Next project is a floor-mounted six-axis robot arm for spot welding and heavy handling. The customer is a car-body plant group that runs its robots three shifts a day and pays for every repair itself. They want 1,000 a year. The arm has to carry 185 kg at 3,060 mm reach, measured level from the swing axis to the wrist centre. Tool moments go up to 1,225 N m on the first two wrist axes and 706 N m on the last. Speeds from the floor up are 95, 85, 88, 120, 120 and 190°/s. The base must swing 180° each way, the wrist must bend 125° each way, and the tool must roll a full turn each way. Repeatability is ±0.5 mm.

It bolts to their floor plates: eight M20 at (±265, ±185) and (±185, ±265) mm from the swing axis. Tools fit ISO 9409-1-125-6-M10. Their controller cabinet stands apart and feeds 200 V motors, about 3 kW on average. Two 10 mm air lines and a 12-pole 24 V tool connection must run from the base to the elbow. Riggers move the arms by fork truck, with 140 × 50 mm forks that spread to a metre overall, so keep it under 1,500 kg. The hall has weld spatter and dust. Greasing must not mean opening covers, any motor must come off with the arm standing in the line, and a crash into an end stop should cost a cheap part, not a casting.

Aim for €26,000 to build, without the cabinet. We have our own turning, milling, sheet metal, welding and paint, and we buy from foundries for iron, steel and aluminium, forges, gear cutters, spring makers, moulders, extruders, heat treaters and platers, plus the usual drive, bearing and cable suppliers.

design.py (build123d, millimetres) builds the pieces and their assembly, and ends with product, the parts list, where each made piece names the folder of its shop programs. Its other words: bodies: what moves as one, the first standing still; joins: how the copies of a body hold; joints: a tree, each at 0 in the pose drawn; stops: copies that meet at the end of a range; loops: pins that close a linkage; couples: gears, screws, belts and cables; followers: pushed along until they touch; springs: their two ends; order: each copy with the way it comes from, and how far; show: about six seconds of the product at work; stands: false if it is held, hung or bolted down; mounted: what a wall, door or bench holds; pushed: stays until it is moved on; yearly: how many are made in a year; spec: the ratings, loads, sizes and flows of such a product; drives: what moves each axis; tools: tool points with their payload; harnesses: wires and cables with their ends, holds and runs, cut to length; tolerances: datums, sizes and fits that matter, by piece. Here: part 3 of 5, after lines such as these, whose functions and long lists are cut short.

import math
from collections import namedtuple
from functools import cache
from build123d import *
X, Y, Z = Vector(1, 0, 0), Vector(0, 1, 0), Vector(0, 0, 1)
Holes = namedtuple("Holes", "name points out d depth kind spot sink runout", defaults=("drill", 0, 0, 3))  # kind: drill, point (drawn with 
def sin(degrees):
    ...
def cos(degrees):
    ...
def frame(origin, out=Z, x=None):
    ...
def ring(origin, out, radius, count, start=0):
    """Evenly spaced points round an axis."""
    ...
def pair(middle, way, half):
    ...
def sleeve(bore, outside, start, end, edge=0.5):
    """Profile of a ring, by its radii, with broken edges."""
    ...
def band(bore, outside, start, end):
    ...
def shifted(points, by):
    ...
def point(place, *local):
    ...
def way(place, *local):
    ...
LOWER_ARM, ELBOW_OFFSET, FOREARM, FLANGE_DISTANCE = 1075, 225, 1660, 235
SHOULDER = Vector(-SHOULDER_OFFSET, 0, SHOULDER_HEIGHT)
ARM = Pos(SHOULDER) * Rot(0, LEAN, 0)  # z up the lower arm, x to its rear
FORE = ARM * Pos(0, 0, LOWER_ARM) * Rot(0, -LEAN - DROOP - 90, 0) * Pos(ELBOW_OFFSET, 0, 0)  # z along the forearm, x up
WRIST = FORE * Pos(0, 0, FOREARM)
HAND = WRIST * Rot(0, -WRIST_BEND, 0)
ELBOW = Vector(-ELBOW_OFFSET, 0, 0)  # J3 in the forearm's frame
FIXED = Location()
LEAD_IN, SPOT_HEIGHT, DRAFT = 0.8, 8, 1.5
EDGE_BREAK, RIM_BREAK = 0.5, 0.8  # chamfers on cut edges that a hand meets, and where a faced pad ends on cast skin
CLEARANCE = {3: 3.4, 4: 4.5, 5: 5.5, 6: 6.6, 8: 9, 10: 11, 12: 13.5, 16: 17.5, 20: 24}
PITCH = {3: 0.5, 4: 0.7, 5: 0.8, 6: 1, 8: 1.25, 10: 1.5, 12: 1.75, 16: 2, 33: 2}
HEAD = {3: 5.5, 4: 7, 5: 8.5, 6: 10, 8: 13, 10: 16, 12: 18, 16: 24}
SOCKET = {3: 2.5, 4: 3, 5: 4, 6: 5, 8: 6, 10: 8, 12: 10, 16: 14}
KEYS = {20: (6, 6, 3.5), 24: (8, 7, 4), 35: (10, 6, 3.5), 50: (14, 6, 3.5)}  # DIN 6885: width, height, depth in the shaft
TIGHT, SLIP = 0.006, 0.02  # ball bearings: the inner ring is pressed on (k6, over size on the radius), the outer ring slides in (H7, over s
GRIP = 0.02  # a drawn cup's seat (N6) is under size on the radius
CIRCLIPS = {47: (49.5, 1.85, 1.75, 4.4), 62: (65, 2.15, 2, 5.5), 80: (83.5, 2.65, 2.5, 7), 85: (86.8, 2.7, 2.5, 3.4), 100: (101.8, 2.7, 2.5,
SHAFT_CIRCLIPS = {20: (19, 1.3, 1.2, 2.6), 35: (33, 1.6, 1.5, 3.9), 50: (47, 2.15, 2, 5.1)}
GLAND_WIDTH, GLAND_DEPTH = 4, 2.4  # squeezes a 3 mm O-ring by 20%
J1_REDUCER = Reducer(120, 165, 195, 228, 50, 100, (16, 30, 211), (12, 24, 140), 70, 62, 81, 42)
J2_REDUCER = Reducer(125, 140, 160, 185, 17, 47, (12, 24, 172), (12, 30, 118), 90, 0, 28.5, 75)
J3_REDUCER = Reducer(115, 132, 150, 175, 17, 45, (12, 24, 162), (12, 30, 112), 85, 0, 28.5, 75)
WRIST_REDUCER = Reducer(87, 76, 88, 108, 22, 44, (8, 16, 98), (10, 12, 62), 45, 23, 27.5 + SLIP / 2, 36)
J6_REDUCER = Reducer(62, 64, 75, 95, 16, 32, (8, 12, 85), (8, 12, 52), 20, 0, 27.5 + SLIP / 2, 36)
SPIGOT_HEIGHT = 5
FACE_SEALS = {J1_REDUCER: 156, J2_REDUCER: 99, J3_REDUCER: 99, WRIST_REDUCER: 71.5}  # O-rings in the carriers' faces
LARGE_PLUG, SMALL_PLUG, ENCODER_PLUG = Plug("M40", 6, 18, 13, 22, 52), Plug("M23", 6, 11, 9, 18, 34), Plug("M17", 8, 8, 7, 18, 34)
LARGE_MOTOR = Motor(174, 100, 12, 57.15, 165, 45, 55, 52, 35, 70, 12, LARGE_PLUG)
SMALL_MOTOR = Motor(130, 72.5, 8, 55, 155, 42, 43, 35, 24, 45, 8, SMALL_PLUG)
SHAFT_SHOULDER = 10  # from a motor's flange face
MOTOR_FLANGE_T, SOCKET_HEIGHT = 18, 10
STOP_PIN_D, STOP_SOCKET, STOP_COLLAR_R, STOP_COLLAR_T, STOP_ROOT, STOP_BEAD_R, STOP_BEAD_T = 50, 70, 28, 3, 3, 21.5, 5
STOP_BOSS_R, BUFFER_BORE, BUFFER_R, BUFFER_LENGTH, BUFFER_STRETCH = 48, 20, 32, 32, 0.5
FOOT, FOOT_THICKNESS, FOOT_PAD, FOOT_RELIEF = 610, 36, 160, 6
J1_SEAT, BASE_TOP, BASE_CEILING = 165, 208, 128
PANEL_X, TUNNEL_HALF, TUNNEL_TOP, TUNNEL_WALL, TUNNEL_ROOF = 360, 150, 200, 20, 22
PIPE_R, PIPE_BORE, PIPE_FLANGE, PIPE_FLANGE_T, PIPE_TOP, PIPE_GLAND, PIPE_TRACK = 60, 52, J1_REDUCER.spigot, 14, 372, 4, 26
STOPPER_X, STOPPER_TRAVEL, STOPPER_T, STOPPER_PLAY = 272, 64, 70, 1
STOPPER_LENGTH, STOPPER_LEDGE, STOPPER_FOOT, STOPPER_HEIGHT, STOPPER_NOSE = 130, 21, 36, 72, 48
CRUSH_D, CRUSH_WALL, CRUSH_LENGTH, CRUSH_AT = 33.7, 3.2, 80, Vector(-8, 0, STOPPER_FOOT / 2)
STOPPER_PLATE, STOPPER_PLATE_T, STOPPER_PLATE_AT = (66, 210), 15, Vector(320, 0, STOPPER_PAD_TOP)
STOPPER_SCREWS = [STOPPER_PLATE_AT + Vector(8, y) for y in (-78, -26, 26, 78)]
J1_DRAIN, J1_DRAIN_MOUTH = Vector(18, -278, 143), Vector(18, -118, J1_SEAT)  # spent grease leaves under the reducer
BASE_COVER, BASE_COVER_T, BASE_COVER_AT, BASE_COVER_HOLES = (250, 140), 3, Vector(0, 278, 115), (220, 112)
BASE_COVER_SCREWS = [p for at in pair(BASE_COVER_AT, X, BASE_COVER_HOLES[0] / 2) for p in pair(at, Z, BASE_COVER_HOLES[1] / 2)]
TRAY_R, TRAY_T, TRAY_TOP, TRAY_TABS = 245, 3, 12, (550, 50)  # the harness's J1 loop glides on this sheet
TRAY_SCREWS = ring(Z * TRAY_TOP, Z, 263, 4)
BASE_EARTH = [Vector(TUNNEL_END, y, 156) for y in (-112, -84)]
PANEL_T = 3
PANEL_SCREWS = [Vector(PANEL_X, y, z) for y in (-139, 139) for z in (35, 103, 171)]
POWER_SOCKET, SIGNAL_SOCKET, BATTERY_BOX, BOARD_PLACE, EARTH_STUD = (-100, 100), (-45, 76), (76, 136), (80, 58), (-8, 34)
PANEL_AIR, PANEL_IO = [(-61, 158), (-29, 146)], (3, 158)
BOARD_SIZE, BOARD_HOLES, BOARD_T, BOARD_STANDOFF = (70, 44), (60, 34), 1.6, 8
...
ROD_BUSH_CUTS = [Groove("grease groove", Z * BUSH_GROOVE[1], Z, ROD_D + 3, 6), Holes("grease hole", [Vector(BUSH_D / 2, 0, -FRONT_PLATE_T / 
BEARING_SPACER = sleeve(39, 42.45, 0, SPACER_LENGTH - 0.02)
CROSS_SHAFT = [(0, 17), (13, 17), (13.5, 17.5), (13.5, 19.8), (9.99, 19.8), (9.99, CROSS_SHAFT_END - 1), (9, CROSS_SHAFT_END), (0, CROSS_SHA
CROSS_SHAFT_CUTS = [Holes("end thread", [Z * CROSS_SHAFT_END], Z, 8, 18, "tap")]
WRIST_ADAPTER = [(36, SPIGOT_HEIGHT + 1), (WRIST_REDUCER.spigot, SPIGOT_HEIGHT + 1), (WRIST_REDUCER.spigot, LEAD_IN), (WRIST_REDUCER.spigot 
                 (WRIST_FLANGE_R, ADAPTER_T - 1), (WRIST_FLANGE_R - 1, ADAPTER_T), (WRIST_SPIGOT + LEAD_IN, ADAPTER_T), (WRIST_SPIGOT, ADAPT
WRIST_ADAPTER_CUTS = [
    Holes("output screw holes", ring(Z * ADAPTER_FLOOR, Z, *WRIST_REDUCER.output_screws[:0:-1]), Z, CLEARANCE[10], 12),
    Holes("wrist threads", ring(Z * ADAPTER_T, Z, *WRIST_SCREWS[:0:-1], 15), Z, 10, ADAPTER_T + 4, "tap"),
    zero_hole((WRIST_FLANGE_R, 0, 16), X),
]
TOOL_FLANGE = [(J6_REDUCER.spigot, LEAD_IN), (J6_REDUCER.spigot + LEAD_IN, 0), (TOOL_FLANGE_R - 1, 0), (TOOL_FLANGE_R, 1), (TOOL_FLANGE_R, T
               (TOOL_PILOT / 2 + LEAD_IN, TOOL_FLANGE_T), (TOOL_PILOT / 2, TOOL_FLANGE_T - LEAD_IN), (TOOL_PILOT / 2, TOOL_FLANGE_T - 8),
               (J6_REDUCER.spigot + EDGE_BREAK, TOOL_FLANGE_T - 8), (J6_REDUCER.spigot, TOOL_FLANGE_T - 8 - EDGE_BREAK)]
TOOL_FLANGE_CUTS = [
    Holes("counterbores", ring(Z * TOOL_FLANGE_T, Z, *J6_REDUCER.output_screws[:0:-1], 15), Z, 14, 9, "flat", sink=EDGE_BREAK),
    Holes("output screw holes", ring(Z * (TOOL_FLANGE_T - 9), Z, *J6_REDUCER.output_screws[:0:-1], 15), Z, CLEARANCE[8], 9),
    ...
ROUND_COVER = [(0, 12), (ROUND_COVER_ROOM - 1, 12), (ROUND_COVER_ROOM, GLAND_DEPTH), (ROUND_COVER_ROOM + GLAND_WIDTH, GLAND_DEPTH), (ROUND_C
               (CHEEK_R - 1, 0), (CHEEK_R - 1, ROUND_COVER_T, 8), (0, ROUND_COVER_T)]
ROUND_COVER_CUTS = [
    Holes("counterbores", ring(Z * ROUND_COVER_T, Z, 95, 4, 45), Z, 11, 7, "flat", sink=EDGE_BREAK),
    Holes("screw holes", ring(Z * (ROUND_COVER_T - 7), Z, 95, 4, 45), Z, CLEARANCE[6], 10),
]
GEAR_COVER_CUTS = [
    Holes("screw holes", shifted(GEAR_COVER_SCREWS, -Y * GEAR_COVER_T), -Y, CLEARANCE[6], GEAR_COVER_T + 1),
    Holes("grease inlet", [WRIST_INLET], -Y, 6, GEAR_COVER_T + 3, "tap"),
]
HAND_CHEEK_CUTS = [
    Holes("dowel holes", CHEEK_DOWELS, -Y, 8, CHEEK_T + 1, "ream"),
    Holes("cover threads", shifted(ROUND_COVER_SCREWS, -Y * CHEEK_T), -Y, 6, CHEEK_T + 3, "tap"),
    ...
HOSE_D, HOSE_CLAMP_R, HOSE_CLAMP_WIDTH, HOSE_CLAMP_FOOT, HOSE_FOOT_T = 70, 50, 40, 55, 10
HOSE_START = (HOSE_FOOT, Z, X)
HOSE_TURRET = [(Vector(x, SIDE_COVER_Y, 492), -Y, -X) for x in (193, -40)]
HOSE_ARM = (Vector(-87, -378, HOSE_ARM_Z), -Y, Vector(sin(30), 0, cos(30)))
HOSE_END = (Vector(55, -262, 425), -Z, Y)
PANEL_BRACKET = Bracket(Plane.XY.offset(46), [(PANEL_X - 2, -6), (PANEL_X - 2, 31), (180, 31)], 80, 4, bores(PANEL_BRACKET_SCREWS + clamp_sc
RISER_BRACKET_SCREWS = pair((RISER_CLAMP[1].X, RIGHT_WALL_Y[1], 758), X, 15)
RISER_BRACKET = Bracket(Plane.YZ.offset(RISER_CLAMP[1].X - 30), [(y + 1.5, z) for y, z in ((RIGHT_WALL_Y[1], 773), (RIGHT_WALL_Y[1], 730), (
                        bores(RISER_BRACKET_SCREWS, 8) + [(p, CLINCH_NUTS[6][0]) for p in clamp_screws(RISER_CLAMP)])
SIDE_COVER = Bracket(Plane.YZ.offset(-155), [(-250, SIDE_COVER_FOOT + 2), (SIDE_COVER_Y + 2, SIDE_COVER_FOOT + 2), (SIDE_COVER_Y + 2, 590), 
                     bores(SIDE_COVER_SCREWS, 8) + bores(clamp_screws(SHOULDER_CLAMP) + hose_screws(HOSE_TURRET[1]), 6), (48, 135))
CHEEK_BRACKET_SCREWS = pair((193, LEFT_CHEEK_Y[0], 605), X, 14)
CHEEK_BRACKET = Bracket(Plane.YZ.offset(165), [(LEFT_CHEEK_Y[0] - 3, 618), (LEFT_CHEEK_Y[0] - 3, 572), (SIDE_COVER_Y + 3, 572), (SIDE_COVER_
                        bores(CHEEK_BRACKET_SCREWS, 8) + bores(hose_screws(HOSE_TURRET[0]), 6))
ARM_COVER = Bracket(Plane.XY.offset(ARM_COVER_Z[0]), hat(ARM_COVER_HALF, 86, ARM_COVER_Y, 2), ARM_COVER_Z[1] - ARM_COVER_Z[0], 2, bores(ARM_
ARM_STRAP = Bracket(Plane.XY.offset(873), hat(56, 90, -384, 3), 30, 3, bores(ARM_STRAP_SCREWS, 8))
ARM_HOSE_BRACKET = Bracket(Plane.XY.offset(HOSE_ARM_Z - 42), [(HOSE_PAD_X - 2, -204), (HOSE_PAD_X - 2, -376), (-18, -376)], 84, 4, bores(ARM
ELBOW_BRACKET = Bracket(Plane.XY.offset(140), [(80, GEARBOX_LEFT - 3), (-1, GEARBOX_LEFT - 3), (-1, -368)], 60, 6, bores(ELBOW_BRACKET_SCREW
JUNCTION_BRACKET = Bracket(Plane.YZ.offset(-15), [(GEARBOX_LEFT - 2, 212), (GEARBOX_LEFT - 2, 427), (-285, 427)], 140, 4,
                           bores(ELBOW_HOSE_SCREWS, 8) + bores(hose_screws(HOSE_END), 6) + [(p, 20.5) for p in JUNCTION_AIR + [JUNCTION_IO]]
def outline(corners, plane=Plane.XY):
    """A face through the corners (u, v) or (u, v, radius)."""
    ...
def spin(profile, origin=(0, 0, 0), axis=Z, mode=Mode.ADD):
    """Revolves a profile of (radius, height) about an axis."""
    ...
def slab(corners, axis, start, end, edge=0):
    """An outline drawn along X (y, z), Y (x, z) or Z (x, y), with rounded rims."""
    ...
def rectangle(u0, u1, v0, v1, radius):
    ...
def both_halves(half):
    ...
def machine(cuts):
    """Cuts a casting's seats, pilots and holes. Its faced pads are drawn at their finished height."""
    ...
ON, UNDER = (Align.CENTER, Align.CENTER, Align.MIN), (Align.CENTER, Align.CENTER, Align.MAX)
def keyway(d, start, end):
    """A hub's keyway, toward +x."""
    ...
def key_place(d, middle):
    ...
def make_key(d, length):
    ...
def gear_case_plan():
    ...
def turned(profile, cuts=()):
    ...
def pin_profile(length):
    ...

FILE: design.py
def pin_cuts(side, depths):
    """Screw holes in the head, and the grease way from its middle to the needles."""
    return [Holes("screw holes", pin_screws(Z * PIN_HEAD_T, Z), Z, CLEARANCE[8], PIN_HEAD_T + 1),
            Holes("grease way", [Z * PIN_HEAD_T], Z, 10 - PITCH[10], PIN_HEAD_T + depths[-1] + 2, "point"),
            Holes("grease inlet", [Z * PIN_HEAD_T], Z, 10, 10, "tap"),
            Holes("grease feeds", [side * (PIN_D / 2 + 0.5) - Z * depth for depth in depths], side, 3, PIN_D / 2)]


def make_pivot_pin():
    return turned(pin_profile(PIVOT_PIN_LENGTH), pin_cuts(*PIVOT_PIN_FEEDS))


def make_rod_pin():
    return turned(pin_profile(ROD_PIN_LENGTH), pin_cuts(*ROD_PIN_FEEDS))


def make_centre_pipe():
    with BuildPart() as pipe:
        spin(CENTRE_PIPE)
        spin(band(PIPE_FLANGE - GLAND_DEPTH, PIPE_FLANGE + 1, PIPE_GLAND, PIPE_GLAND + GLAND_WIDTH), mode=Mode.SUBTRACT)
    return pipe.part


def make_stop_pin():
    with BuildPart() as pin:
        spin(STOP_PIN)
        spin(rectangle(BUFFER_BORE, 2 * BUFFER_BORE, STOP_COLLAR_T, STOP_PIN_TOP - STOP_BEAD_T, STOP_ROOT), mode=Mode.SUBTRACT)
        machine(STOP_PIN_CUTS)
    return pin.part


def make_balancer_rod():
    return turned(BALANCER_ROD, [EYE_PIN_HOLE])


def make_spring_disc():
    return turned(SPRING_DISC)


def make_spring_guide():
    return turned(SPRING_GUIDE)


def make_rod_bush():
    with BuildPart() as bush:
        spin(ROD_BUSH)
        spin(band(BUSH_GROOVE[0], BUSH_D, *BUSH_GROOVE[1:]), mode=Mode.SUBTRACT)
        machine(ROD_BUSH_CUTS)
    return bush.part


def make_bearing_spacer():
    return turned(BEARING_SPACER)

def make_wrist_adapter():
    return turned(WRIST_ADAPTER, WRIST_ADAPTER_CUTS)


def make_tool_flange():
    return turned(TOOL_FLANGE, TOOL_FLANGE_CUTS)


def make_round_cover():
    return turned(ROUND_COVER, ROUND_COVER_CUTS)


def spring(size):
    with BuildPart() as coil:
        with BuildSketch(Plane.XY.offset(SPRING_GRIND)):
            Circle(size.outside / 2)
            Circle(size.outside / 2 - size.wire, mode=Mode.SUBTRACT)
        extrude(amount=fitted_length(size))
    return coil.part


def make_outer_spring():
    return spring(OUTER_SPRING)


def make_middle_spring():
    return spring(MIDDLE_SPRING)


def make_inner_spring():
    return spring(INNER_SPRING)


def make_cross_shaft():
    with BuildPart() as shaft:
        spin(CROSS_SHAFT)
        add(key_place(20, CROSS_KEY_MIDDLE) * make_key(20, CROSS_KEY), mode=Mode.SUBTRACT)
        machine(CROSS_SHAFT_CUTS)
    return shaft.part


def shaft_seats(shaft):
    """The ground stretches (diameter, from, to), from the rear end: tight under the rear gear and bearing, else a sliding fit."""
    seats = []
    for start, end in shaft.ground:
        marks = [start, *[z for stretch in shaft.tight for z in stretch if start < z < end], end]
        seats += [(shaft.seat + (2 * TIGHT if (a, b) in shaft.tight else -0.01), a - shaft.start, b - shaft.start) for a, b in zip(marks, marks[1:])]
    return seats


def shaft_grooves(axis):
    """The two circlip grooves (diameter, from, to)."""
    shaft = DRIVE_SHAFTS[axis]
    (d, width, *_), (rear, front) = SHAFT_CIRCLIPS[shaft.seat], (z - shaft.start for z in SHAFT_GROOVES[axis])
    return [(d, rear - width, rear), (d, front, front + width)]


def drive_shaft(axis):
    size = DRIVE_SHAFTS[axis]
    length, r, (drop, run) = size.end - size.start, size.seat / 2, SHAFT_TAPER
    with BuildPart() as shaft:
        spin(band(size.bore / 2, size.stock / 2, 0, length))
        for d, start, end in shaft_seats(size) + shaft_grooves(axis):
            spin(band(d / 2, size.stock, start, end), mode=Mode.SUBTRACT)
        for end, inward in ((0, run), (length, -run)):
            spin([(r - drop, end), (r, end), (r, end + inward)], mode=Mode.SUBTRACT)
        for middle in DRIVE_KEYS[axis]:
            add(key_place(size.seat, middle - size.start) * make_key(size.seat, DRIVE_KEY), mode=Mode.SUBTRACT)
        machine(SHAFT_CUTS[axis])
    return shaft.part


def make_j4_drive_tube():
    return drive_shaft("J4")


def make_j5_drive_tube():
    return drive_shaft("J5")


def make_j6_drive_shaft():
    return drive_shaft("J6")


# ================================================================ gears
def tip_radius(gear):
    return gear.module * (gear.teeth / 2 + 1)


def flank(module, teeth, over=0, backlash=BACKLASH):
    """An involute flank from root to tip: radius, and the angle from the tooth's middle in degrees."""
    pitch = module * teeth / 2
    base, root, tip = pitch * cos(20), pitch - 1.25 * module, pitch + module + over

    def involute(r):
        angle = math.acos(min(base / r, 1))
        return math.tan(angle) - angle

    half = (math.pi * module / 2 - backlash) / (2 * pitch) + involute(pitch)
    return [(r, math.degrees(half - involute(r))) for r in (root + (tip - root) * k / 4 for k in range(5))]


def gear_blank(gear):
    """The turned profile: a hub with the toothed rim on it."""
    bore, hub, tip, end = gear.bore / 2, gear.hub / 2, tip_radius(gear), gear.start + gear.width
    before = [(hub - 0.5, 0), (hub, 0.5), (hub, gear.start)] if gear.start else []
    collar = [(gear.collar[0] / 2, end), (gear.collar[0] / 2, gear.collar[1]), (hub, gear.collar[1])] if gear.collar else [(hub, end)]
    after = [*collar, (hub, gear.length - 0.5), (hub - 0.5, gear.length)] if end < gear.length else []
    floor = gear.length - gear.recess
    mouth = [(RECESS_R[gear.bore], gear.length), (RECESS_R[gear.bore], floor), (bore, floor)] if gear.recess else [(bore + LEAD_IN, floor), (bore, floor - LEAD_IN)]
    entry = (gear.nest[0] + SLIP) / 2 if gear.nest else bore
    nest = [(bore, gear.nest[1]), (entry, gear.nest[1])] if gear.nest else []
    return [*nest, (entry, LEAD_IN), (entry + LEAD_IN, 0), *before, (tip, gear.start), (tip, end), *after, *mouth]


def spur_gear(gear, cuts=()):
    side, step = flank(gear.module, gear.teeth), 360 / gear.teeth
    rising, falling = ([(r * cos(a), sign * r * sin(a)) for r, a in side] for sign in (-1, 1))
    root, foot = side[0]
    with BuildLine() as tooth:
        Spline(rising)
        RadiusArc(rising[-1], falling[-1], -tip_radius(gear))
        Spline(falling[::-1])
        Line(falling[0], (root * cos(step - foot), root * sin(step - foot)))
    with BuildPart() as wheel:
        with BuildSketch(Plane.XY.offset(gear.start)):
            add(Face(Wire([edge.rotate(Axis.Z, k * step) for k in range(gear.teeth) for edge in tooth.edges()])))
            Circle(root - 2, mode=Mode.SUBTRACT)
        extrude(amount=gear.width)
        spin([(min(r, root - 1), z) for r, z in gear_blank(gear)])
        if gear.bore in KEYS:
            keyway(gear.bore, 0, gear.length)
        machine(cuts)
    return wheel.part


def make_j1_pinion():
    return spur_gear(J1_PINION)


def make_j1_centre_gear():
    return spur_gear(J1_CENTRE_GEAR, J1_CENTRE_GEAR_CUTS)


def make_j4_pinion():
    return spur_gear(J4_PINION)


def make_j5_pinion():
    return spur_gear(J5_PINION)


def make_j6_pinion():
    return spur_gear(J6_PINION)


def make_j4_centre_gear():
    return spur_gear(J4_CENTRE_GEAR, J4_CENTRE_GEAR_CUTS)


def make_j5_centre_gear():
    return spur_gear(J5_CENTRE_GEAR)


def make_j6_centre_gear():
    return spur_gear(J6_CENTRE_GEAR)


def make_cross_gear():
    return spur_gear(CROSS_GEAR)


def make_lay_gear():
    return spur_gear(LAY_GEAR)


def mitre_point(gear, height, share=1):
    """Radius and distance from the apex of a point that stands at this height over the pitch cone, at a share of the cone's length."""
    pitch = gear.module * gear.teeth / 2
    return share * (pitch + height * cos(45)), share * (pitch - height * sin(45))


def mitre_toe(gear):
    return 1 - gear.face * cos(45) / (gear.module * gear.teeth / 2)


def mitre_blank(gear):
    toe, back = mitre_toe(gear), -1.5 * gear.module
    front, heel = mitre_point(gear, back, toe), mitre_point(gear, back)
    (hub, end), (bore, _) = gear.hub[-1], gear.bore[0]
    return [(gear.bore[-1][0], front[1]), front, mitre_point(gear, gear.module, toe), mitre_point(gear, gear.module), heel, (gear.hub[0][0], heel[1]),
            *gear.hub[:-1], (hub, end - 0.5), (hub - 0.5, end), (bore + 0.5, end), (bore, end - 0.5), *gear.bore[1:]]


def mitre_gap(gear, share):
    """One flank of the tooth gap that lies toward +x, from root to past the tip."""
    virtual = gear.teeth / cos(45)
    points = []
    for r, angle in flank(gear.module, virtual, 0.6, BEVEL_BACKLASH)[::2]:
        radius, z = mitre_point(gear, r - gear.module * virtual / 2, share)
        turn = 180 / gear.teeth - angle / cos(45)
        points.append(Vector(radius * cos(turn), radius * sin(turn), z + radius * (1 - cos(turn))))
    return points


def mitre_gear(gear):
    with BuildPart() as gap:
        sections = []
        for share in (mitre_toe(gear) - 0.04, 1.04):
            left = mitre_gap(gear, share)
            right = [Vector(p.X, -p.Y, p.Z) for p in left]
            sections.append(Face(Wire([Edge.make_three_point_arc(*left), Edge.make_line(left[2], right[2]), Edge.make_three_point_arc(*right[::-1]), Edge.make_line(right[0], left[0])])))
        loft(sections, ruled=True)
    with BuildPart() as wheel:
        spin(mitre_blank(gear))
        with PolarLocations(0, gear.teeth, 180 / gear.teeth):
            add(gap.part, mode=Mode.SUBTRACT)
        keyway(gear.key_bore, 0, gear.hub[-1][1])
    return wheel.part


def make_mitre_gear():
    return mitre_gear(SMALL_MITRE)


def make_short_mitre_gear():
    return mitre_gear(SHORT_MITRE)


def make_j5_bevel_gear():
    return mitre_gear(J5_BEVEL_GEAR)


def make_j5_bevel_pinion():
    return mitre_gear(J5_BEVEL_PINION)


# ================================================================ sheet and tube
def bracket_legs(bracket):
    """Each leg of a bracket: its start, direction and length."""
    path = [Vector(*p) for p in bracket.path]
    return [(a, (b - a).normalized(), (b - a).length) for a, b in zip(path, path[1:])]


def bracket_hole(bracket, place):
    """The leg that a hole lies in, and how far along and across that leg."""
    p = bracket.plane.to_local_coords(place)
    for k, (start, along, length) in enumerate(bracket_legs(bracket)):
        if abs((p - start).dot(Z.cross(along))) < bracket.t and 0 < (p - start).dot(along) < length:
            return k, (p - start).dot(along), p.Z


def bent(bracket):
    """Square bends with an inside radius of one thickness."""
    legs, t = bracket_legs(bracket), bracket.t
    sides = []
    for side in (1, -1):
        normals = [Z.cross(along) * side * t / 2 for _, along, _ in legs]
        corners = [tuple(legs[0][0] + normals[0])[:2]]
        for k in range(1, len(legs)):
            inside = legs[k - 1][1].cross(legs[k][1]).Z * side > 0
            corners.append((*tuple(legs[k][0] + normals[k - 1] + normals[k])[:2], t if inside else 2 * t))
        sides.append(corners + [tuple(Vector(*bracket.path[-1]) + normals[-1])[:2]])
    with BuildPart() as sheet:
        extrude(outline(sides[0] + sides[1][::-1], bracket.plane), bracket.width, dir=bracket.plane.z_dir)
        for place, d in bracket.holes:
            along = legs[bracket_hole(bracket, place)[0]][1]
            with Locations(frame(place, way(bracket.plane.location, Z.cross(along)))):
                Cylinder(d / 2, 3 * t, mode=Mode.SUBTRACT)
        if bracket.notch:
            with Locations(bracket.plane.location * frame(legs[0][0] + Z * bracket.width, Z, legs[0][1])):
                Box(2 * bracket.notch[0], 3 * t, 2 * bracket.notch[1], mode=Mode.SUBTRACT)
    return sheet.part


def make_panel_bracket():
    return bent(PANEL_BRACKET)


def make_riser_bracket():
    return bent(RISER_BRACKET)


def make_side_cover():
    return bent(SIDE_COVER)


def make_cheek_bracket():
    return bent(CHEEK_BRACKET)


def make_arm_cover():
    with BuildPart() as cover:
        add(bent(ARM_COVER))
        ends = [edge for end in cover.faces().filter_by(Axis.Z) for edge in end.edges()]
        brims = [cover.edges().filter_by(Axis.Z).group_by(Axis.X)[side].sort_by(Axis.Y)[0] for side in (0, -1)]
        chamfer(ends + brims, EDGE_BREAK)
    return cover.part


def make_arm_strap():
    return bent(ARM_STRAP)


def make_arm_hose_bracket():
    return bent(ARM_HOSE_BRACKET)


def make_elbow_bracket():
    return bent(ELBOW_BRACKET)


def make_junction_bracket():
    return bent(JUNCTION_BRACKET)


def make_connector_panel():
    with BuildPart() as panel:
        with BuildSketch():
            with Locations((0, (TUNNEL_TOP + FOOT_RELIEF) / 2)):
                RectangleRounded(2 * TUNNEL_HALF - 2, TUNNEL_TOP - FOOT_RELIEF - 4, 13)
            for place, (cutout, holes) in SOCKETS.items():
                with Locations(place):
                    RectangleRounded(*cutout, 2, mode=Mode.SUBTRACT)
                    with GridLocations(*holes, 2, 2):
                        Circle(CLEARANCE[4] / 2, mode=Mode.SUBTRACT)
            with Locations(BATTERY_BOX):
                RectangleRounded(BATTERY_SIDE + 1, BATTERY_SIDE + 1, 6, mode=Mode.SUBTRACT)
                with GridLocations(BATTERY_HOLES, 0, 2, 1):
                    Circle(CLINCH_NUTS[4][0] / 2, mode=Mode.SUBTRACT)
                with Locations(*BATTERY_FIXINGS):
                    Circle(CLEARANCE[4] / 2, mode=Mode.SUBTRACT)
            with Locations(BOARD_PLACE), GridLocations(*BOARD_HOLES, 2, 2):
                Circle(2.1, mode=Mode.SUBTRACT)
            with Locations(*PANEL_AIR, PANEL_IO):
                Circle(10.25, mode=Mode.SUBTRACT)
            with Locations(*[(p.Y, p.Z) for p in PANEL_SCREWS + PANEL_BRACKET_SCREWS], EARTH_STUD):
                Circle(CLEARANCE[6] / 2, mode=Mode.SUBTRACT)
        extrude(amount=PANEL_T)
    return panel.part


def stopper_outline():
    return both_halves([(STOPPER_LENGTH / 2, 0), (STOPPER_LENGTH / 2, STOPPER_FOOT), (STOPPER_NOSE / 2, STOPPER_FOOT, 8), (STOPPER_NOSE / 2, STOPPER_HEIGHT, 5)])


def make_j1_stopper():
    with BuildPart() as stopper:
        add(slab(stopper_outline(), X, -STOPPER_T / 2, STOPPER_T / 2))
        with Locations((STOPPER_NOSE - STOPPER_T / 2, 0, STOPPER_LEDGE)):  # the stopper plate lies over this ledge
            Box(STOPPER_T, STOPPER_LENGTH, STOPPER_HEIGHT, align=(Align.MIN, Align.CENTER, Align.MIN), mode=Mode.SUBTRACT)
    return stopper.part


def make_crush_tube():
    return turned(band(CRUSH_D / 2 - CRUSH_WALL, CRUSH_D / 2, 0, CRUSH_LENGTH))


def make_stopper_plate():
    with BuildPart() as plate:
        with BuildSketch():
            RectangleRounded(*STOPPER_PLATE, 10)
            with Locations(*shifted(STOPPER_SCREWS, -STOPPER_PLATE_AT)):
                Circle(CLEARANCE[16] / 2, mode=Mode.SUBTRACT)
        extrude(amount=STOPPER_PLATE_T)
    return plate.part


def make_base_cover():
    with BuildPart() as cover:
        with BuildSketch():
            RectangleRounded(*BASE_COVER, 12)
            with GridLocations(*BASE_COVER_HOLES, 2, 2):
                Circle(CLEARANCE[6] / 2, mode=Mode.SUBTRACT)
        extrude(amount=BASE_COVER_T)
    return cover.part


def make_harness_tray():
    with BuildPart() as tray:
        with BuildSketch():
            Circle(TRAY_R)
            with PolarLocations(0, 2, angular_range=180):
                RectangleRounded(*TRAY_TABS, 8)
            with Locations(*shifted(TRAY_SCREWS, -Z * TRAY_TOP)):
                Circle(CLEARANCE[6] / 2, mode=Mode.SUBTRACT)
        extrude(amount=TRAY_T)
    return tray.part


def make_balancer_rear_cap():
    with BuildPart() as cap:
        with BuildSketch():
            Circle(REAR_CAP_R)
            with GridLocations(0, 2 * REAR_CAP_SCREW, 1, 2):
                Circle(CLEARANCE[6] / 2, mode=Mode.SUBTRACT)
        extrude(amount=REAR_CAP_T)
    return cap.part


def make_gear_cover():
    with BuildPart() as cover:
        add(slab(gear_case_plan(), Y, GEAR_CASE_Y[0] - GEAR_COVER_T, GEAR_CASE_Y[0]))
        fillet(cover.edges().group_by(Axis.Y)[0], GEAR_COVER_EDGE)
        machine(GEAR_COVER_CUTS)
    return cover.part


def cheek_plan():
    with BuildSketch() as plan:
        Circle(CHEEK_R)
        with Locations((0, 120)):
            RectangleRounded(2 * CHEEK_HALF, 120, 12)
        fillet([v for v in plan.vertices() if 60 < v.Y < 100], 40)
    return plan.sketch


def make_hand_cheek():
    with BuildPart() as cheek:
        extrude(Plane.XZ.offset(-J5_OUTPUT) * cheek_plan(), CHEEK_T, dir=Y)
        chamfer([edge for face in cheek.faces().filter_by(Axis.Y) for edge in face.edges()], EDGE_BREAK)
        machine(HAND_CHEEK_CUTS)
    return cheek.part


def pocket_section():
    with BuildSketch(Plane.YZ) as section:
        RectangleRounded(*POCKET, 2 * POCKET_WALL)
        RectangleRounded(POCKET[0] - 2 * POCKET_WALL, POCKET[1] - 2 * POCKET_WALL, POCKET_WALL, mode=Mode.SUBTRACT)
    return section.sketch


def make_fork_pocket():
    with BuildPart() as pocket:
        extrude(pocket_section(), POCKET_LENGTH / 2, both=True)
        chamfer([edge for mouth in pocket.faces().filter_by(Axis.X) for edge in mouth.edges()], EDGE_BREAK)
    return pocket.part


def pocket_plate_plan():
    with BuildSketch() as plan:
        with Locations((0, POCKET_PLATE[1] / 2 - 28)):
            RectangleRounded(*POCKET_PLATE, 10)
        with Locations(*[(x, 0) for x in POCKET_SCREW_X]):
            Circle(CLEARANCE[16] / 2, mode=Mode.SUBTRACT)
    return plan.sketch


def make_pocket_plate():
    with BuildPart() as plate:
        extrude(pocket_plate_plan(), POCKET_PLATE_T)
        chamfer([edge for face in plate.faces().filter_by(Axis.Z) for edge in face.outer_wire().edges()], EDGE_BREAK)
    return plate.part


def make_battery_board():
    with BuildPart() as board:
        with BuildSketch():
            Rectangle(*BOARD_SIZE)
            with GridLocations(*BOARD_HOLES, 2, 2):
                Circle(1.6, mode=Mode.SUBTRACT)
        extrude(amount=BOARD_T)
    return board.part


# ================================================================ bought pieces
def bearing_rib(unit, play):
    r, a, b = unit.carrier + play, unit.length / 3 + play, unit.length * 2 / 3 - play
    return [(r, a), (r - 4, a), (r - 4, b), (r, b)]


def seal_groove(unit):
    """Middle of the O-ring groove in a reducer's pilot."""
    return unit.flange_to + 12


def face_gland(radius):
    spin(band(radius - GLAND_WIDTH / 2, radius + GLAND_WIDTH / 2, 0, GLAND_DEPTH), mode=Mode.SUBTRACT)


def make_reducer_case(unit, turn=0):
    size, count, circle = unit.case_screws
    pilot, groove = unit.pilot - 0.04, seal_groove(unit)
    with BuildPart() as case:
        spin([(unit.carrier + 0.04, 4), (pilot, 4), (pilot, unit.flange_from), (unit.flange, unit.flange_from, 1.5), (unit.flange, unit.flange_to), (pilot, unit.flange_to),
              (pilot, unit.length - 1), (pilot - 1, unit.length), (unit.carrier + 0.04, unit.length), *bearing_rib(unit, 0.04)[::-1]])
        spin(band(pilot - GLAND_DEPTH, pilot + 1, groove - GLAND_WIDTH / 2, groove + GLAND_WIDTH / 2), mode=Mode.SUBTRACT)
        with Locations((0, 0, unit.flange_from)):
            with PolarLocations(circle, count, turn):
                Cylinder((size if unit is J1_REDUCER else CLEARANCE[size]) / 2, unit.flange_to - unit.flange_from, align=ON, mode=Mode.SUBTRACT)
        if unit is J1_REDUCER:
            with Locations((TURRET_DOWEL.X, TURRET_DOWEL.Y, unit.flange_to)):
                Cylinder(5, 20, align=UNDER, mode=Mode.SUBTRACT)
    return case.part


def make_reducer_output(unit, turn=0):
    size, count, circle = unit.output_screws
    floor, spigot = unit.length - unit.well_depth, unit.spigot - 0.04
    front = [(unit.hollow, -SPIGOT_HEIGHT), (spigot - 0.5, -SPIGOT_HEIGHT), (spigot, 0.5 - SPIGOT_HEIGHT), (spigot, 0)]
    with BuildPart() as output:
        spin([*front, (unit.carrier, 0), *bearing_rib(unit, 0), (unit.carrier, unit.length), (unit.well, unit.length), (unit.well, floor), (unit.hollow, floor)])
        if unit in FACE_SEALS:
            face_gland(FACE_SEALS[unit])
        if unit is J1_REDUCER:
            with Locations((0, 0, unit.length)), PolarLocations(circle, count):
                CounterBoreHole(CLEARANCE[size] / 2, 10, 20)
            with Locations((J1_DRAIN_MOUTH.X, J1_DRAIN_MOUTH.Y, unit.length)):  # the grease's way down past the discs
                Hole(8)
        else:
            with PolarLocations(circle, count, turn):
                Cylinder(size / 2, 2.5 * size, align=ON, mode=Mode.SUBTRACT)
    return output.part


def make_j1_input_gear():
    size, count, circle = J1_GEAR_SCREWS
    pilot, height = J1_GEAR_PILOT[0] / 2, J1_GEAR_PILOT[1] - 1
    with BuildPart() as gear:
        spin([(61.5, -52), (J1_REDUCER.well - 0.05, -52), (J1_REDUCER.well - 0.05, -10), (102, -10), (102, 0), (pilot, 0), (pilot, height - 0.5), (pilot - 0.5, height), (61.5, height)])
        with PolarLocations(circle, count):
            Cylinder(size / 2, 10, align=UNDER, mode=Mode.SUBTRACT)
    return gear.part


def make_main_input_gear():
    """On the shaft of the J2 or J3 motor, from its shoulder."""
    with BuildPart() as gear:
        spin([(17.5, 0), (27, 0), (27, 68), (18, 72), (18, 110), (6.75, 110), (6.75, 62), (17.5, 62)])
        keyway(35, 0, 62)
    return gear.part


def make_j4_input_gear():
    """On the front of the J4 drive tube, from the bearing's rear face."""
    journal, bore = B6013.bore / 2 + TIGHT, (J5_STEADY.outside - GRIP) / 2
    with BuildPart() as gear:
        spin([(25, -17), (31.5, -17), (journal, -14), (journal, 18), (37, 18), (37, 28), (26.5, 28), (26.5, 68), (bore, 68), (bore, 23), (25, 23)])
        keyway(50, -17, 23)
    return gear.part


def make_wrist_input_gear(stub, key):
    """In the J5 or J6 reducer; its keyed stub takes the bevel gear."""
    nose, end = B6006.bore / 2 + TIGHT, INPUT_NOSE + B6006.width - 1
    with BuildPart() as gear:
        spin([(0, -stub), (9.5, -stub), (10, 0.5 - stub), (10, 0), (16, 0), (16, 4), (26.5, 4), (26.5, INPUT_NOSE - 2), (18, INPUT_NOSE - 2), (18, INPUT_NOSE),
              (nose, INPUT_NOSE), (nose, end - 0.5), (nose - 0.5, end), (0, end)])
        add(key_place(20, -stub / 2) * make_key(20, key))
    return gear.part


def motor_octagon(motor, inset=0, corner=5):
    half, flat = motor.side / 2 - inset, motor.screw_circle - HEAD[motor.screw] / 2 - 3 - inset
    near = flat / cos(45) - half
    return [(x, y, corner) for x, y in ((half, -near), (half, near), (near, half), (-near, half), (-half, near), (-half, -near), (-near, -half), (near, -half))]


def power_socket(motor):
    return Vector(motor.side / 2, 0, motor.stator - 30)


def encoder_socket(motor):
    return Vector(motor.side / 2 - 4, 0, motor.stator + motor.brake + 17)


def make_motor_stator(motor):
    journal, seal = motor.shaft / 2 + 2.53, motor.spigot + 4
    with BuildPart() as stator:
        with BuildSketch():
            RectangleRounded(motor.side, motor.side, 14)
            with PolarLocations(motor.screw_circle, 4, 45):
                Circle(CLEARANCE[motor.screw] / 2, mode=Mode.SUBTRACT)
        extrude(amount=MOTOR_FLANGE_T)
        add(slab(motor_octagon(motor, 0.5), Z, MOTOR_FLANGE_T, motor.stator))
        spin([(0, 0), (motor.spigot - 0.02, 0), (motor.spigot - 0.02, -5), (motor.spigot - 1, -6), (0, -6)])
        with Locations(frame(power_socket(motor) - X, X)):
            Cylinder(motor.plug.socket, SOCKET_HEIGHT + 1, align=ON)
        spin([(0, -6), (journal, -6), (journal, 35), (motor.rotor + 1, 35), (motor.rotor + 1, motor.stator - 25), (journal, motor.stator - 25), (journal, motor.stator), (0, motor.stator)], mode=Mode.SUBTRACT)
        face_gland(seal)
    return stator.part


def make_motor_rotor(motor):
    r, journal, disc, end = motor.shaft / 2, motor.shaft / 2 + 2.5, motor.stator + 4, motor.stator + motor.brake + 12
    with BuildPart() as rotor:
        spin([(0, -motor.shaft_length), (r - 1, -motor.shaft_length), (r, 1 - motor.shaft_length), (r, -SHAFT_SHOULDER), (journal, -SHAFT_SHOULDER), (journal, 35.1),
              (motor.rotor, 35.1), (motor.rotor, motor.stator - 25.1), (journal, motor.stator - 25.1), (journal, disc), (motor.rotor, disc), (motor.rotor, disc + 6),
              (journal, disc + 6), (journal, end - 14), (6, end - 14), (6, end), (0, end)])
        add(key_place(motor.shaft, -(motor.shaft_length + SHAFT_SHOULDER) / 2) * make_key(motor.shaft, motor.shaft_length - 17))
        with Locations((0, 0, -motor.shaft_length)):
            Cylinder(motor.draw_bolt / 2, 28, align=ON, mode=Mode.SUBTRACT)
    return rotor.part


def make_motor_brake(motor):
    with BuildPart() as brake:
        add(slab(motor_octagon(motor), Z, motor.stator, motor.stator + motor.brake, 1))
        spin([(0, 0), (motor.rotor + 2, 0), (motor.rotor + 2, 10.3), (motor.shaft / 2 + 4, 10.3), (motor.shaft / 2 + 4, motor.brake), (0, motor.brake)], Z * motor.stator, mode=Mode.SUBTRACT)
    return brake.part


def make_motor_encoder(motor):
    with BuildPart() as encoder:
        spin([(6.5, 0), (36, 0), (36, 26, 3), (0, 26), (0, 14), (6.5, 14)], Z * (motor.stator + motor.brake))
    return encoder.part


def make_motor_cap(motor):
    start = motor.stator + motor.brake
    with BuildPart() as cap:
        add(slab(motor_octagon(motor, 4, 28), Z, start, start + motor.cap))
        fillet(cap.edges().group_by(Axis.Z)[-1], 14)
        spin([(0, 0), (motor.side / 4, 0), (motor.side / 4 - 2, 6, 3), (0, 6)], Z * (start + motor.cap))
        with Locations(frame(encoder_socket(motor) - X * 2, X)):
            Cylinder(ENCODER_PLUG.socket, SOCKET_HEIGHT + 2, align=ON)
        with Locations(Z * (start + motor.cap - 1)), PolarLocations(motor.side / 2 - 26, 4, 45):
            add(make_screw(4, 2))
        spin([(0, 0), (motor.side / 2 - 12, 0), (motor.side / 2 - 14, motor.cap - 4, 10), (0, motor.cap - 4)], Z * start, mode=Mode.SUBTRACT)
    return cap.part


def make_angled_plug(size):
    """Sits on its socket along z; the cable leaves toward +x."""
    *_, socket, spout, height, length = size
    with BuildPart() as plug:
        spin([(socket, 1), (socket + 4, 1), (socket + 4, 9), (socket + 2, 9), (socket + 2, height + spout + 3, 4), (0, height + spout + 3), (0, SOCKET_HEIGHT), (socket, SOCKET_HEIGHT)])
        spin([(0, 0), (spout - 1, 0), (spout - 1, length - 12), (spout + 1, length - 12), (spout + 1, length, 2), (0, length)], Z * height, X)
    return plug.part


def bearing_race(bearing, play):
    middle, depth, w = (bearing.bore + bearing.outside) / 4, (bearing.outside - bearing.bore) / 16, bearing.width
    return [(middle - depth + play, 0), (middle - depth + play, w / 4 - play), (middle + depth + play, w / 4 - play), (middle + depth + play, 3 * w / 4 + play), (middle - depth + play, 3 * w / 4 + play), (middle - depth + play, w)]


@cache
def make_inner_ring(bearing):
    r = bearing.bore / 2
    return turned([(r, 0.4), (r + 0.4, 0), *bearing_race(bearing, 0), (r + 0.4, bearing.width), (r, bearing.width - 0.4)])


@cache
def make_outer_ring(bearing):
    r = bearing.outside / 2
    return turned([(r, 0.5), (r - 0.5, 0), *bearing_race(bearing, 0.03), (r - 0.5, bearing.width), (r, bearing.width - 0.5)])


def make_needle_bearing(bearing):
    return turned(sleeve(bearing.bore / 2 + 0.015, bearing.outside / 2, 0, bearing.width))


def make_oil_seal(seal):
    """Its open side, toward the grease, is z = 0."""
    r, rim, w = seal.shaft / 2, seal.outside / 2, seal.width
    wall = (rim - r) / 5
    return turned([(r - 0.2, w / 4), (r + wall, 0), (r + 1.5 * wall, 0.75 * w), (rim - wall, 0.75 * w), (rim - wall, 0), (rim + 0.2, 0), (rim + 0.2, w), (r + wall / 2, w)])


def make_rod_wiper():
    r, rim, w = ROD_WIPER.shaft / 2, ROD_WIPER.outside / 2 + 0.1, ROD_WIPER.width
    return turned([(r + 0.5, 0), (rim, 0), (rim, w), (r + 1.5, w), (r + 0.4, w + 2), (r - 0.25, w + 2)])


@cache
def make_o_ring(radius):
    with BuildPart() as o_ring:
        Torus(radius, 1.5)
    return o_ring.part


@cache
def make_screw(size, length):
    with BuildPart() as screw:
        spin([(0, -length), (size / 2 - 0.5, -length), (size / 2, 0.5 - length), (size / 2, 0), (HEAD[size] / 2, 0), (HEAD[size] / 2, 0.9 * size), (HEAD[size] / 2 - 0.1 * size, size), (0, size)])
        with BuildSketch(Plane.XY.offset(size)):
            RegularPolygon(SOCKET[size] / 2, 6, major_radius=False)
        extrude(amount=-0.55 * size, mode=Mode.SUBTRACT)
    return screw.part


def make_set_screw(size, length, dog=0):
    tip = [(size / 3, -length), (size / 3, dog - length)] if dog else []
    with BuildPart() as screw:
        spin([(0, -length), *tip, (size / 2 - 0.5, dog - length), (size / 2, dog + 0.5 - length), (size / 2, 0), (0, 0)])
        with BuildSketch():
            RegularPolygon(size / 4, 6, major_radius=False)
        extrude(amount=-0.4 * length, mode=Mode.SUBTRACT)
    return screw.part


def make_circlip(d, sizes=CIRCLIPS):
    """Lies against its groove's outer flank; the bearing's face is z = 0."""
    groove, width, t, breadth = sizes[d]
    middle = (groove + math.copysign(breadth, d - groove)) / 2
    with BuildPart() as circlip:
        with BuildSketch(Plane.XY.offset(width - t)):
            Circle(middle + breadth / 2)
            Circle(middle - breadth / 2, mode=Mode.SUBTRACT)
            Rectangle(groove, 2 * middle * sin(18), align=(Align.MIN, Align.CENTER), mode=Mode.SUBTRACT)
            if d <= 80:
                with Locations(*pair(X * middle * cos(26), Y, middle * sin(26))):
                    Circle(min(breadth / 4, 1.25), mode=Mode.SUBTRACT)
        extrude(amount=t)
    return circlip.part


def make_clinch_nut(size):
    hole, body, height = CLINCH_NUTS[size]
    return turned([(size / 2, -0.9), (hole / 2, -0.9), (hole / 2, 0), (body / 2, 0), (body / 2, height), (size / 2, height)])


@cache
def make_nut(size, flats, height):
    with BuildPart() as nut:
        with BuildSketch():
            RegularPolygon(flats / 2, 6, major_radius=False)
            Circle(size / 2, mode=Mode.SUBTRACT)
        extrude(amount=height)
    return nut.part


@cache
def make_washer(bore, outside, t):
    return turned(band(bore / 2, outside / 2, 0, t))


def make_shim(gear):
    return make_washer(round(2 * gear.hub[1][0]) + 0.1, 2 * gear.hub[0][0], SHIM)


def make_grease_nipple(size, flats):
    with BuildPart() as nipple:
        with BuildSketch():
            RegularPolygon(flats / 2, 6, major_radius=False)
        extrude(amount=4)
        spin([(0, -5.5), (size / 2, -5.5), (size / 2, 0), (3, 4), (2.2, 7), (3.2, 9), (2, 11), (0, 11)])
    return nipple.part


def make_dowel(d, length, bore=0):
    return turned([(bore / 2, 0), (d / 2 - 0.8, 0), (d / 2, 0.8), (d / 2, length - 0.8), (d / 2 - 0.8, length), (bore / 2, length)])

def make_buffer():
    return turned(sleeve(BUFFER_BORE - BUFFER_STRETCH, BUFFER_R, STOP_COLLAR_T, STOP_COLLAR_T + BUFFER_LENGTH, 2))


@cache
def make_harness_clamp(bore):
    """Stands on z = 0; the bundle runs along x."""
    height = bore + 2 * CLAMP_WALL
    with BuildPart() as clamp:
        with BuildSketch():
            RectangleRounded(CLAMP_LENGTH, bore + 4 * CLAMP_WALL, 5)
            with GridLocations(0, height, 1, 2):
                Circle(CLEARANCE[6] / 2, mode=Mode.SUBTRACT)
        extrude(amount=height)
        half = CLAMP_LENGTH / 2
        spin([(0, -half), (bore / 2 + 2, -half), (bore / 2, 4 - half), (bore / 2, half - 4), (bore / 2 + 2, half), (0, half)], Z * height / 2, X, Mode.SUBTRACT)
    return clamp.part


def make_hose_clamp():
    """Stands on z = 0; the hose runs along x."""
    half = HOSE_CLAMP_WIDTH / 2
    with BuildPart() as clamp:
        with BuildSketch():
            RectangleRounded(HOSE_CLAMP_WIDTH - 8, 2 * HOSE_CLAMP_SCREW + 20, 8)
            with GridLocations(0, 2 * HOSE_CLAMP_SCREW, 1, 2):
                Circle(CLEARANCE[6] / 2, mode=Mode.SUBTRACT)
        extrude(amount=HOSE_FOOT_T)
        Box(HOSE_CLAMP_WIDTH - 12, 80, 40, align=ON)
        spin([(0, -half), (HOSE_CLAMP_R, -half, 5), (HOSE_CLAMP_R, half, 5), (0, half)], Z * HOSE_CLAMP_FOOT, X)
        crown = HOSE_CLAMP_FOOT + HOSE_CLAMP_R
        add(slab(rectangle(-24, 24, crown - 8, crown + 5, 4), X, -9, 9, 1.5))  # the toggle latch, its pin and the hinge
        for y, z, radius in ((18, crown, 2.5), (-36, crown - 14, 5)):
            spin(band(0, radius, 6 - half, half - 6), (0, y, z), X)
        spin([(0, -half), (HOSE_D / 2 + 3, -half), (HOSE_D / 2, 6 - half), (HOSE_D / 2, half - 6), (HOSE_D / 2 + 3, half), (0, half)], Z * HOSE_CLAMP_FOOT, X, Mode.SUBTRACT)
    return clamp.part


def make_panel_socket(cutout, holes):
    half = cutout[1] / 2
    with BuildPart() as socket:
        with BuildSketch():
            RectangleRounded(43, holes[1] + 10, 4)
            with GridLocations(*holes, 2, 2):
                Circle(CLEARANCE[4] / 2, mode=Mode.SUBTRACT)
        extrude(amount=4)
        add(slab(rectangle(-21, 21, -half - 6, half + 6, 4), Z, 4, 29))
        add(slab(rectangle(-17, 17, 1 - half, half - 1, 2), Z, -14, 0))
        add(slab(rectangle(-17, 17, -half - 1, half + 1, 2), Z, 14, 29), mode=Mode.SUBTRACT)
    return socket.part


def make_bulkhead(bore):
    """An air union or a round socket: its collar on z = 0, its M20 thread through the sheet below."""
    with BuildPart() as bulkhead:
        with BuildSketch():
            RegularPolygon(12, 6, major_radius=False)
        extrude(amount=6)
        spin([(0, -18), (10, -18), (10, 0), (9, 0), (9, 20, 1), (0, 20)])
        with Locations((0, 0, 20)):
            Cylinder(bore / 2, 14, align=UNDER, mode=Mode.SUBTRACT)
    return bulkhead.part


def make_angled_bulkhead(bore):
    """Like the straight one, but its outlet looks toward +x."""
    with BuildPart() as bulkhead:
        with BuildSketch():
            RegularPolygon(12, 6, major_radius=False)
        extrude(amount=6)
        spin([(0, -18), (10, -18), (10, 26, 1), (0, 26)])
        spin([(0, 0), (9, 0), (9, 24, 1), (0, 24)], Z * 15.5, X)
        with Locations(frame(X * 24 + Z * 15.5, X)):
            Cylinder(bore / 2, 14, align=UNDER, mode=Mode.SUBTRACT)
    return bulkhead.part


def make_battery_box():
    with BuildPart() as box:
        with BuildSketch():
            RectangleRounded(BATTERY_HOLES + 12, BATTERY_SIDE + 6, 8)
            with Locations(*BATTERY_FIXINGS, *pair((0, 0), X, BATTERY_HOLES / 2)):
                Circle(CLEARANCE[4] / 2, mode=Mode.SUBTRACT)
        extrude(amount=3)
        with BuildSketch():
            RectangleRounded(BATTERY_SIDE, BATTERY_SIDE, 6)
        extrude(amount=-CELL_LENGTH)
        with Locations((0, 0, 3)), GridLocations(CELL_PITCH, CELL_PITCH, 2, 2):
            Cylinder(17.25, CELL_LENGTH, align=UNDER, mode=Mode.SUBTRACT)
    return box.part


def make_battery_lid():
    with BuildPart() as lid:
        with BuildSketch():
            RectangleRounded(BATTERY_SIDE + 6, BATTERY_SIDE + 6, 8)
            RectangleRounded(BATTERY_HOLES + 12, 24, 6)
            with GridLocations(BATTERY_HOLES, 0, 2, 1):
                Circle(CLEARANCE[4] / 2, mode=Mode.SUBTRACT)
        extrude(amount=6)
        fillet(lid.faces().sort_by(Axis.Z)[-1].outer_wire().edges(), 2)
    return lid.part


def make_cell():
    return turned([(0, 0), (16.8, 0), (16.8, CELL_LENGTH - 1.5), (4.5, CELL_LENGTH - 1.5), (4.5, CELL_LENGTH), (0, CELL_LENGTH)])


def make_sealing_cap():
    return turned([(0, 0), (24, 0), (24, 7), (21, 7), (21, 2), (0, 2)])


# ================================================================ where each copy stands
def meshed(place, teeth, mate, mate_teeth, contact):
    """The angle to turn a gear's place about its axis until a gap meets its mate's tooth."""
    angles, tangents = [], []
    for p in (place, mate):
        local = point(p.inverse(), contact)
        angles.append(math.degrees(math.atan2(local.Y, local.X)))
        tangents.append(way(p, Z).cross(contact - p.position))
    sense = math.copysign(1, tangents[0].dot(tangents[1]))
    return (angles[0] - 180 / teeth - sense * angles[1] * mate_teeth / teeth) % (360 / teeth)


def up(distance):
    return Pos(0, 0, distance)


def spun(angle):
    return Rot(0, 0, angle)


FLIP = Rot(180, 0, 0)
PANEL = frame((PANEL_X, 0, 0), X, Y)
REDUCER_AT = {"J1": up(J1_SEAT), "J2": frame(SHOULDER + Y * J2_OUTPUT, Y), "J3": FORE * frame(ELBOW + Y * J3_OUTPUT, Y),
              "J4": FORE * frame(Z * J4_OUTPUT, -Z), "J5": WRIST * frame(Y * J5_OUTPUT, -Y), "J6": HAND * frame(Z * J6_OUTPUT, -Z)}
MOTOR_AT = {"J1": frame(J1_MOTOR), "J2": frame(SHOULDER + Y * J2_MOTOR, Y, -Z), "J3": FORE * frame(ELBOW + Y * J3_MOTOR, Y, -X),
            "J4": FORE * frame(WRIST_MOTORS["J4"], -Z, X), "J5": FORE * frame(WRIST_MOTORS["J5"], -Z, Y), "J6": FORE * frame(WRIST_MOTORS["J6"], -Z, Y)}
MOTOR_OF = {axis: ("Large", LARGE_MOTOR, k + 1) if k < 3 else ("Small", SMALL_MOTOR, k - 2) for k, axis in enumerate(MOTOR_AT)}
PLUG_TURNS = {"J1": (-15, 30), "J2": (-90, -90), "J3": (90, 90), "J4": (-90, -90), "J5": (-45, -45), "J6": (35, 40)}  # power, encoder; 0 toward the motor's flange
MAIN_AXES, WRIST_AXES = ("J1", "J2", "J3"), ("J4", "J5", "J6")
PINIONS = {"J1": (J1_PINION, J1_CENTRE_GEAR, FIXED), "J4": (J4_PINION, J4_CENTRE_GEAR, FORE), "J5": (J5_PINION, J5_CENTRE_GEAR, FORE), "J6": (J6_PINION, J6_CENTRE_GEAR, FORE)}


def pinion_at(axis):
    """On the shoulder of the motor's shaft, z away from the motor."""
    place = MOTOR_AT[axis] * up(-SHAFT_SHOULDER) * FLIP
    if axis not in PINIONS:
        return place
    pinion, wheel, centre = PINIONS[axis]
    return place * spun(meshed(place, pinion.teeth, centre, wheel.teeth, (place.position + centre.position) / 2))


def rotor_at(axis):
    return pinion_at(axis) * FLIP * up(SHAFT_SHOULDER)


def plug_at(axis, kind):
    socket = (power_socket, encoder_socket)[kind](MOTOR_OF[axis][1])
    return MOTOR_AT[axis] * frame(socket, X, -Z) * spun(PLUG_TURNS[axis][kind])


def mitred(place, mate, teeth):
    return place * spun(meshed(place, teeth, mate, teeth, place.position + way(place, Z) + way(mate, Z)))


J5_GEAR_AT = mitred(WRIST * frame((0, 0, 0), Y), WRIST * FLIP, J5_BEVEL_GEAR.teeth)
CROSS_AT = mitred(WRIST * frame((0, 0, 0), -Y), WRIST * FLIP, SMALL_MITRE.teeth)
LAY_AT = HAND * frame(Z * LAY_SHAFT_Z, -Y)
LAY_AT *= spun(meshed(LAY_AT, LAY_GEAR.teeth, CROSS_AT, CROSS_GEAR.teeth, point(HAND, 0, 0, LAY_SHAFT_Z / 2)))
J6_GEAR_AT = mitred(HAND * up(LAY_SHAFT_Z), LAY_AT, SMALL_MITRE.teeth)
J5_INPUT_AT, J6_INPUT_AT = J5_GEAR_AT * up(J5_BEVEL_GEAR.hub[-1][1]), J6_GEAR_AT * up(SHORT_MITRE.hub[-1][1])
SIDES = (FIXED, spun(180))
HARNESS_CLAMPS = {  # by hold: the link's frame, the clamp, its copy
    "base": (FIXED, BASE_CLAMP, "Main harness clamp-1"), "turret": (FIXED, TURRET_CLAMP, "Main harness clamp-2"), "J2": (FIXED, J2_CLAMP, "J2 harness clamp-1"),
    "riser": (FIXED, RISER_CLAMP, "Main harness clamp-3"), "screens": (FIXED, SCREEN_CLAMP, "Screen clamp-1"),
    "shoulder": (FIXED, SHOULDER_CLAMP, "Arm harness clamp-1"), "arm foot": (ARM, ARM_CLAMPS[0], "Arm harness clamp-2"), "arm head": (ARM, ARM_CLAMPS[1], "Arm harness clamp-3"),
    "elbow": (FORE, ELBOW_CLAMP, "Arm harness clamp-4"), "nose": (FORE, NOSE_CLAMP, "Arm harness clamp-5"), "gearbox": (FORE, GEARBOX_CLAMP, "Wrist harness clamp-1")}
HOSE_CLAMPS = [(FIXED, HOSE_START), (FIXED, HOSE_TURRET[0]), (FIXED, HOSE_TURRET[1]), (ARM, HOSE_ARM), (FORE, HOSE_END)]
SHEET_CLAMPS = [(FIXED, BASE_CLAMP, PANEL_BRACKET), (FIXED, SHOULDER_CLAMP, SIDE_COVER), (FORE, ELBOW_CLAMP, ELBOW_BRACKET), (FIXED, SCREEN_CLAMP, PANEL_BRACKET)]
HOSE_BRACKETS = [CHEEK_BRACKET, SIDE_COVER, ARM_HOSE_BRACKET, JUNCTION_BRACKET]
BATTERY_BOX_SCREWS = [(BATTERY_BOX[0] + u, BATTERY_BOX[1] + v) for u, v in BATTERY_FIXINGS]
STOP_PINS = [ARM * frame(J2_BUFFER, Y), ARM * frame(J3_BUFFER, Y), frame(J1_BUFFER, -Z)]
BALANCER_PINS = [*[frame(PIVOT + out * PIVOT_OUTER, out) for out in (-Y, Y)], ARM * frame((CRANK, EAR_Y[0], 0), -Y)]
EARTH_POINTS = [*[frame(p, X) for p in BASE_EARTH], ARM * frame(ARM_EARTH, -Y)]  # masked from the paint, as is the panel's stud


def clamps(bore):
    return [(link, clamp) for link, clamp, _ in HARNESS_CLAMPS.values() if clamp[0] == bore]


def on(link, points, out, lift=0):
    """Places at the points of a link, z along out."""
    return [link * frame(Vector(p) + out * lift, out) for p in points]


def circle_of(place, pattern, lift, out=Z, turn=0):
    return on(place, ring(Z * lift, Z, pattern[2], pattern[1], turn), out)


def on_panel(places, lift, grid=(0, 0), out=Z):
    offsets = sorted({(sx * grid[0] / 2, sy * grid[1] / 2) for sx in (-1, 1) for sy in (-1, 1)})
    return on(PANEL, [(u + du, v + dv, lift) for u, v in places for du, dv in offsets], out)


def case_screws(axis, unit, turn=0):
    return circle_of(REDUCER_AT[axis], unit.case_screws, unit.flange_from, -Z, turn)


def harness_clamp_screws(bore):
    return [p for link, clamp in clamps(bore) for p in on(link, clamp_screws(clamp), clamp[2], bore + 2 * CLAMP_WALL)]


SCREWS = {  # ISO 4762 cap screws: size, length, places
    "J1 carrier screw": (12, 120, circle_of(REDUCER_AT["J1"], J1_REDUCER.output_screws, J1_REDUCER.length - 20)),
    "J1 gear screw": (8, 30, circle_of(up(J1_GEAR_Z), J1_GEAR_SCREWS, J1_CENTRE_GEAR.width)),
    "Turret screw": (16, 75, on(FIXED, TURRET_SCREWS, Z)),
    "Pinion room screw": (16, 45, on(FIXED, PINION_ROOM_SCREWS, Z)),
    "J2 case screw": (12, 50, case_screws("J2", J2_REDUCER)),
    "J2 output screw": (12, 65, circle_of(ARM * frame(Y * J2_FLOOR, Y), J2_REDUCER.output_screws, 0, -Z)),
    "J3 case screw": (12, 50, case_screws("J3", J3_REDUCER)),
    "J3 output screw": (12, 65, circle_of(ARM * frame(ELBOW_HUB + Y * J3_FLOOR, Y), J3_REDUCER.output_screws, 0, -Z)),
    "Forearm screw": (12, 45, circle_of(FORE, FOREARM_SCREWS, NOSE + FOREARM_FLANGE_T + FOREARM_WASHER_T, turn=15)),
    "J4 case screw": (8, 40, case_screws("J4", WRIST_REDUCER)),
    "J4 output screw": (10, 30, circle_of(FORE, WRIST_REDUCER.output_screws, J4_OUTPUT + ADAPTER_FLOOR)),
    "Wrist screw": (10, 35, circle_of(WRIST, WRIST_SCREWS, WRIST_REAR + WRIST_FLANGE_T, turn=15)),
    "J5 case screw": (8, 40, case_screws("J5", WRIST_REDUCER)),
    "J5 output screw": (10, 35, circle_of(HAND * frame(Y * J5_OUTPUT, Y), WRIST_REDUCER.output_screws, CHEEK_T)),
    "Cheek screw": (CHEEK_SCREW, 40, on(HAND, CHEEK_SCREWS, Y, CHEEK_T)),
    "J6 case screw": (8, 30, case_screws("J6", J6_REDUCER, 15)),
    "Tool flange screw": (8, 25, circle_of(HAND, J6_REDUCER.output_screws, FLANGE_DISTANCE - 9, turn=15)),
    "Round cover screw": (6, 20, on(HAND, ROUND_COVER_SCREWS, Y, ROUND_COVER_T - 7)),
    "Gear cover screw": (6, 20, on(HAND, GEAR_COVER_SCREWS, -Y, GEAR_COVER_T)),
    "Cross shaft screw": (8, 16, [place * up(SPUR_GEAR_Y + CROSS_GEAR.length + 3) for place in (CROSS_AT, LAY_AT)]),
    "Large motor screw": (12, 35, [p for axis in MAIN_AXES for p in on(MOTOR_AT[axis], motor_screws(LARGE_MOTOR, (0, 0, 0), Z), Z, MOTOR_FLANGE_T)]),
    "Small motor screw": (8, 30, on(FORE, WRIST_MOTOR_SCREWS, -Z, MOTOR_FLANGE_T)),
    "J1 draw bolt": (12, 90, [pinion_at("J1") * up(J1_PINION.length - J1_PINION.recess + 4)]),
    "Input gear draw bolt": (12, 65, [pinion_at(axis) * up(110) for axis in ("J2", "J3")]),
    "J4 draw bolt": (8, 90, [pinion_at("J4") * up(J4_PINION.length - J4_PINION.recess + 3)]),
    "J5 draw bolt": (8, 60, [pinion_at("J5") * up(J5_PINION.length + 3)]),
    "J6 draw bolt": (8, 25, [pinion_at("J6") * up(J6_PINION.length + 3)]),
    "Pivot pin screw": (8, 20, [p for out in (-Y, Y) for p in on(FIXED, pin_screws(PIVOT + out * PIVOT_OUTER, out), out, PIN_HEAD_T)]),
    "Rod pin screw": (8, 20, on(ARM, pin_screws((CRANK, EAR_Y[0], 0), -Y), -Y, PIN_HEAD_T)),
    "Front plate screw": (12, 50, circle_of(BALANCER, (12, 8, BARREL_SCREW_CIRCLE), BARREL_FRONT + FRONT_PLATE_T, turn=22.5)),
    "Rear cap screw": (6, 14, on(BALANCER, pair(Z * BARREL_REAR, Y, REAR_CAP_SCREW), -Z, REAR_CAP_T)),
    "Stopper screw": (16, 45, on(FIXED, STOPPER_SCREWS, Z, STOPPER_PLATE_T)),
    "Base cover screw": (6, 12, on(FIXED, BASE_COVER_SCREWS, Y, BASE_COVER_T)),
    "Tray screw": (6, 12, on(FIXED, TRAY_SCREWS, -Z, TRAY_T)),
    "J1 drain bolt": (16, 25, on(FIXED, [J1_DRAIN], -Y)),
    "Pocket screw": (16, 40, [p for side in SIDES for p in on(side, [(x, -DECK_HALF, POCKET_SCREW_Z) for x in POCKET_SCREW_X], -Y, POCKET_PLATE_T)]),
    "Seal bolt": (12, 16, on(FIXED, J1_PORTS[1:], Z) + on(ARM, ARM_PORTS, -Y) + on(FORE, GEARBOX_PORTS[1:], Y) + on(BALANCER, [BARREL_PORT], -Z)),
    "Wrist seal bolt": (6, 6, on(HAND, [WRIST_OUTLET], -X)),
    "Turret bracket screw": (8, 16, on(FIXED, SIDE_COVER_SCREWS, Z, SIDE_COVER.t) + on(FIXED, CHEEK_BRACKET_SCREWS, -Y, CHEEK_BRACKET.t) + on(FIXED, RISER_BRACKET_SCREWS, Y, RISER_BRACKET.t)),
    "Arm cover screw": (8, 16, on(ARM, ARM_COVER_SCREWS, -Y, ARM_COVER.t) + on(ARM, ARM_STRAP_SCREWS, -Y, ARM_STRAP.t)),
    "Arm bracket screw": (8, 16, on(ARM, ARM_HOSE_SCREWS, -X, ARM_HOSE_BRACKET.t)),
    "Elbow bracket screw": (8, 16, on(FORE, ELBOW_BRACKET_SCREWS, -Y, ELBOW_BRACKET.t) + on(FORE, ELBOW_HOSE_SCREWS, -Y, JUNCTION_BRACKET.t)),
    "Main clamp screw": (6, 60, harness_clamp_screws(MAIN_BUNDLE)),
    "Arm clamp screw": (6, 55, harness_clamp_screws(ARM_BUNDLE)),
    "Wrist clamp screw": (6, 45, harness_clamp_screws(WRIST_BUNDLE)),
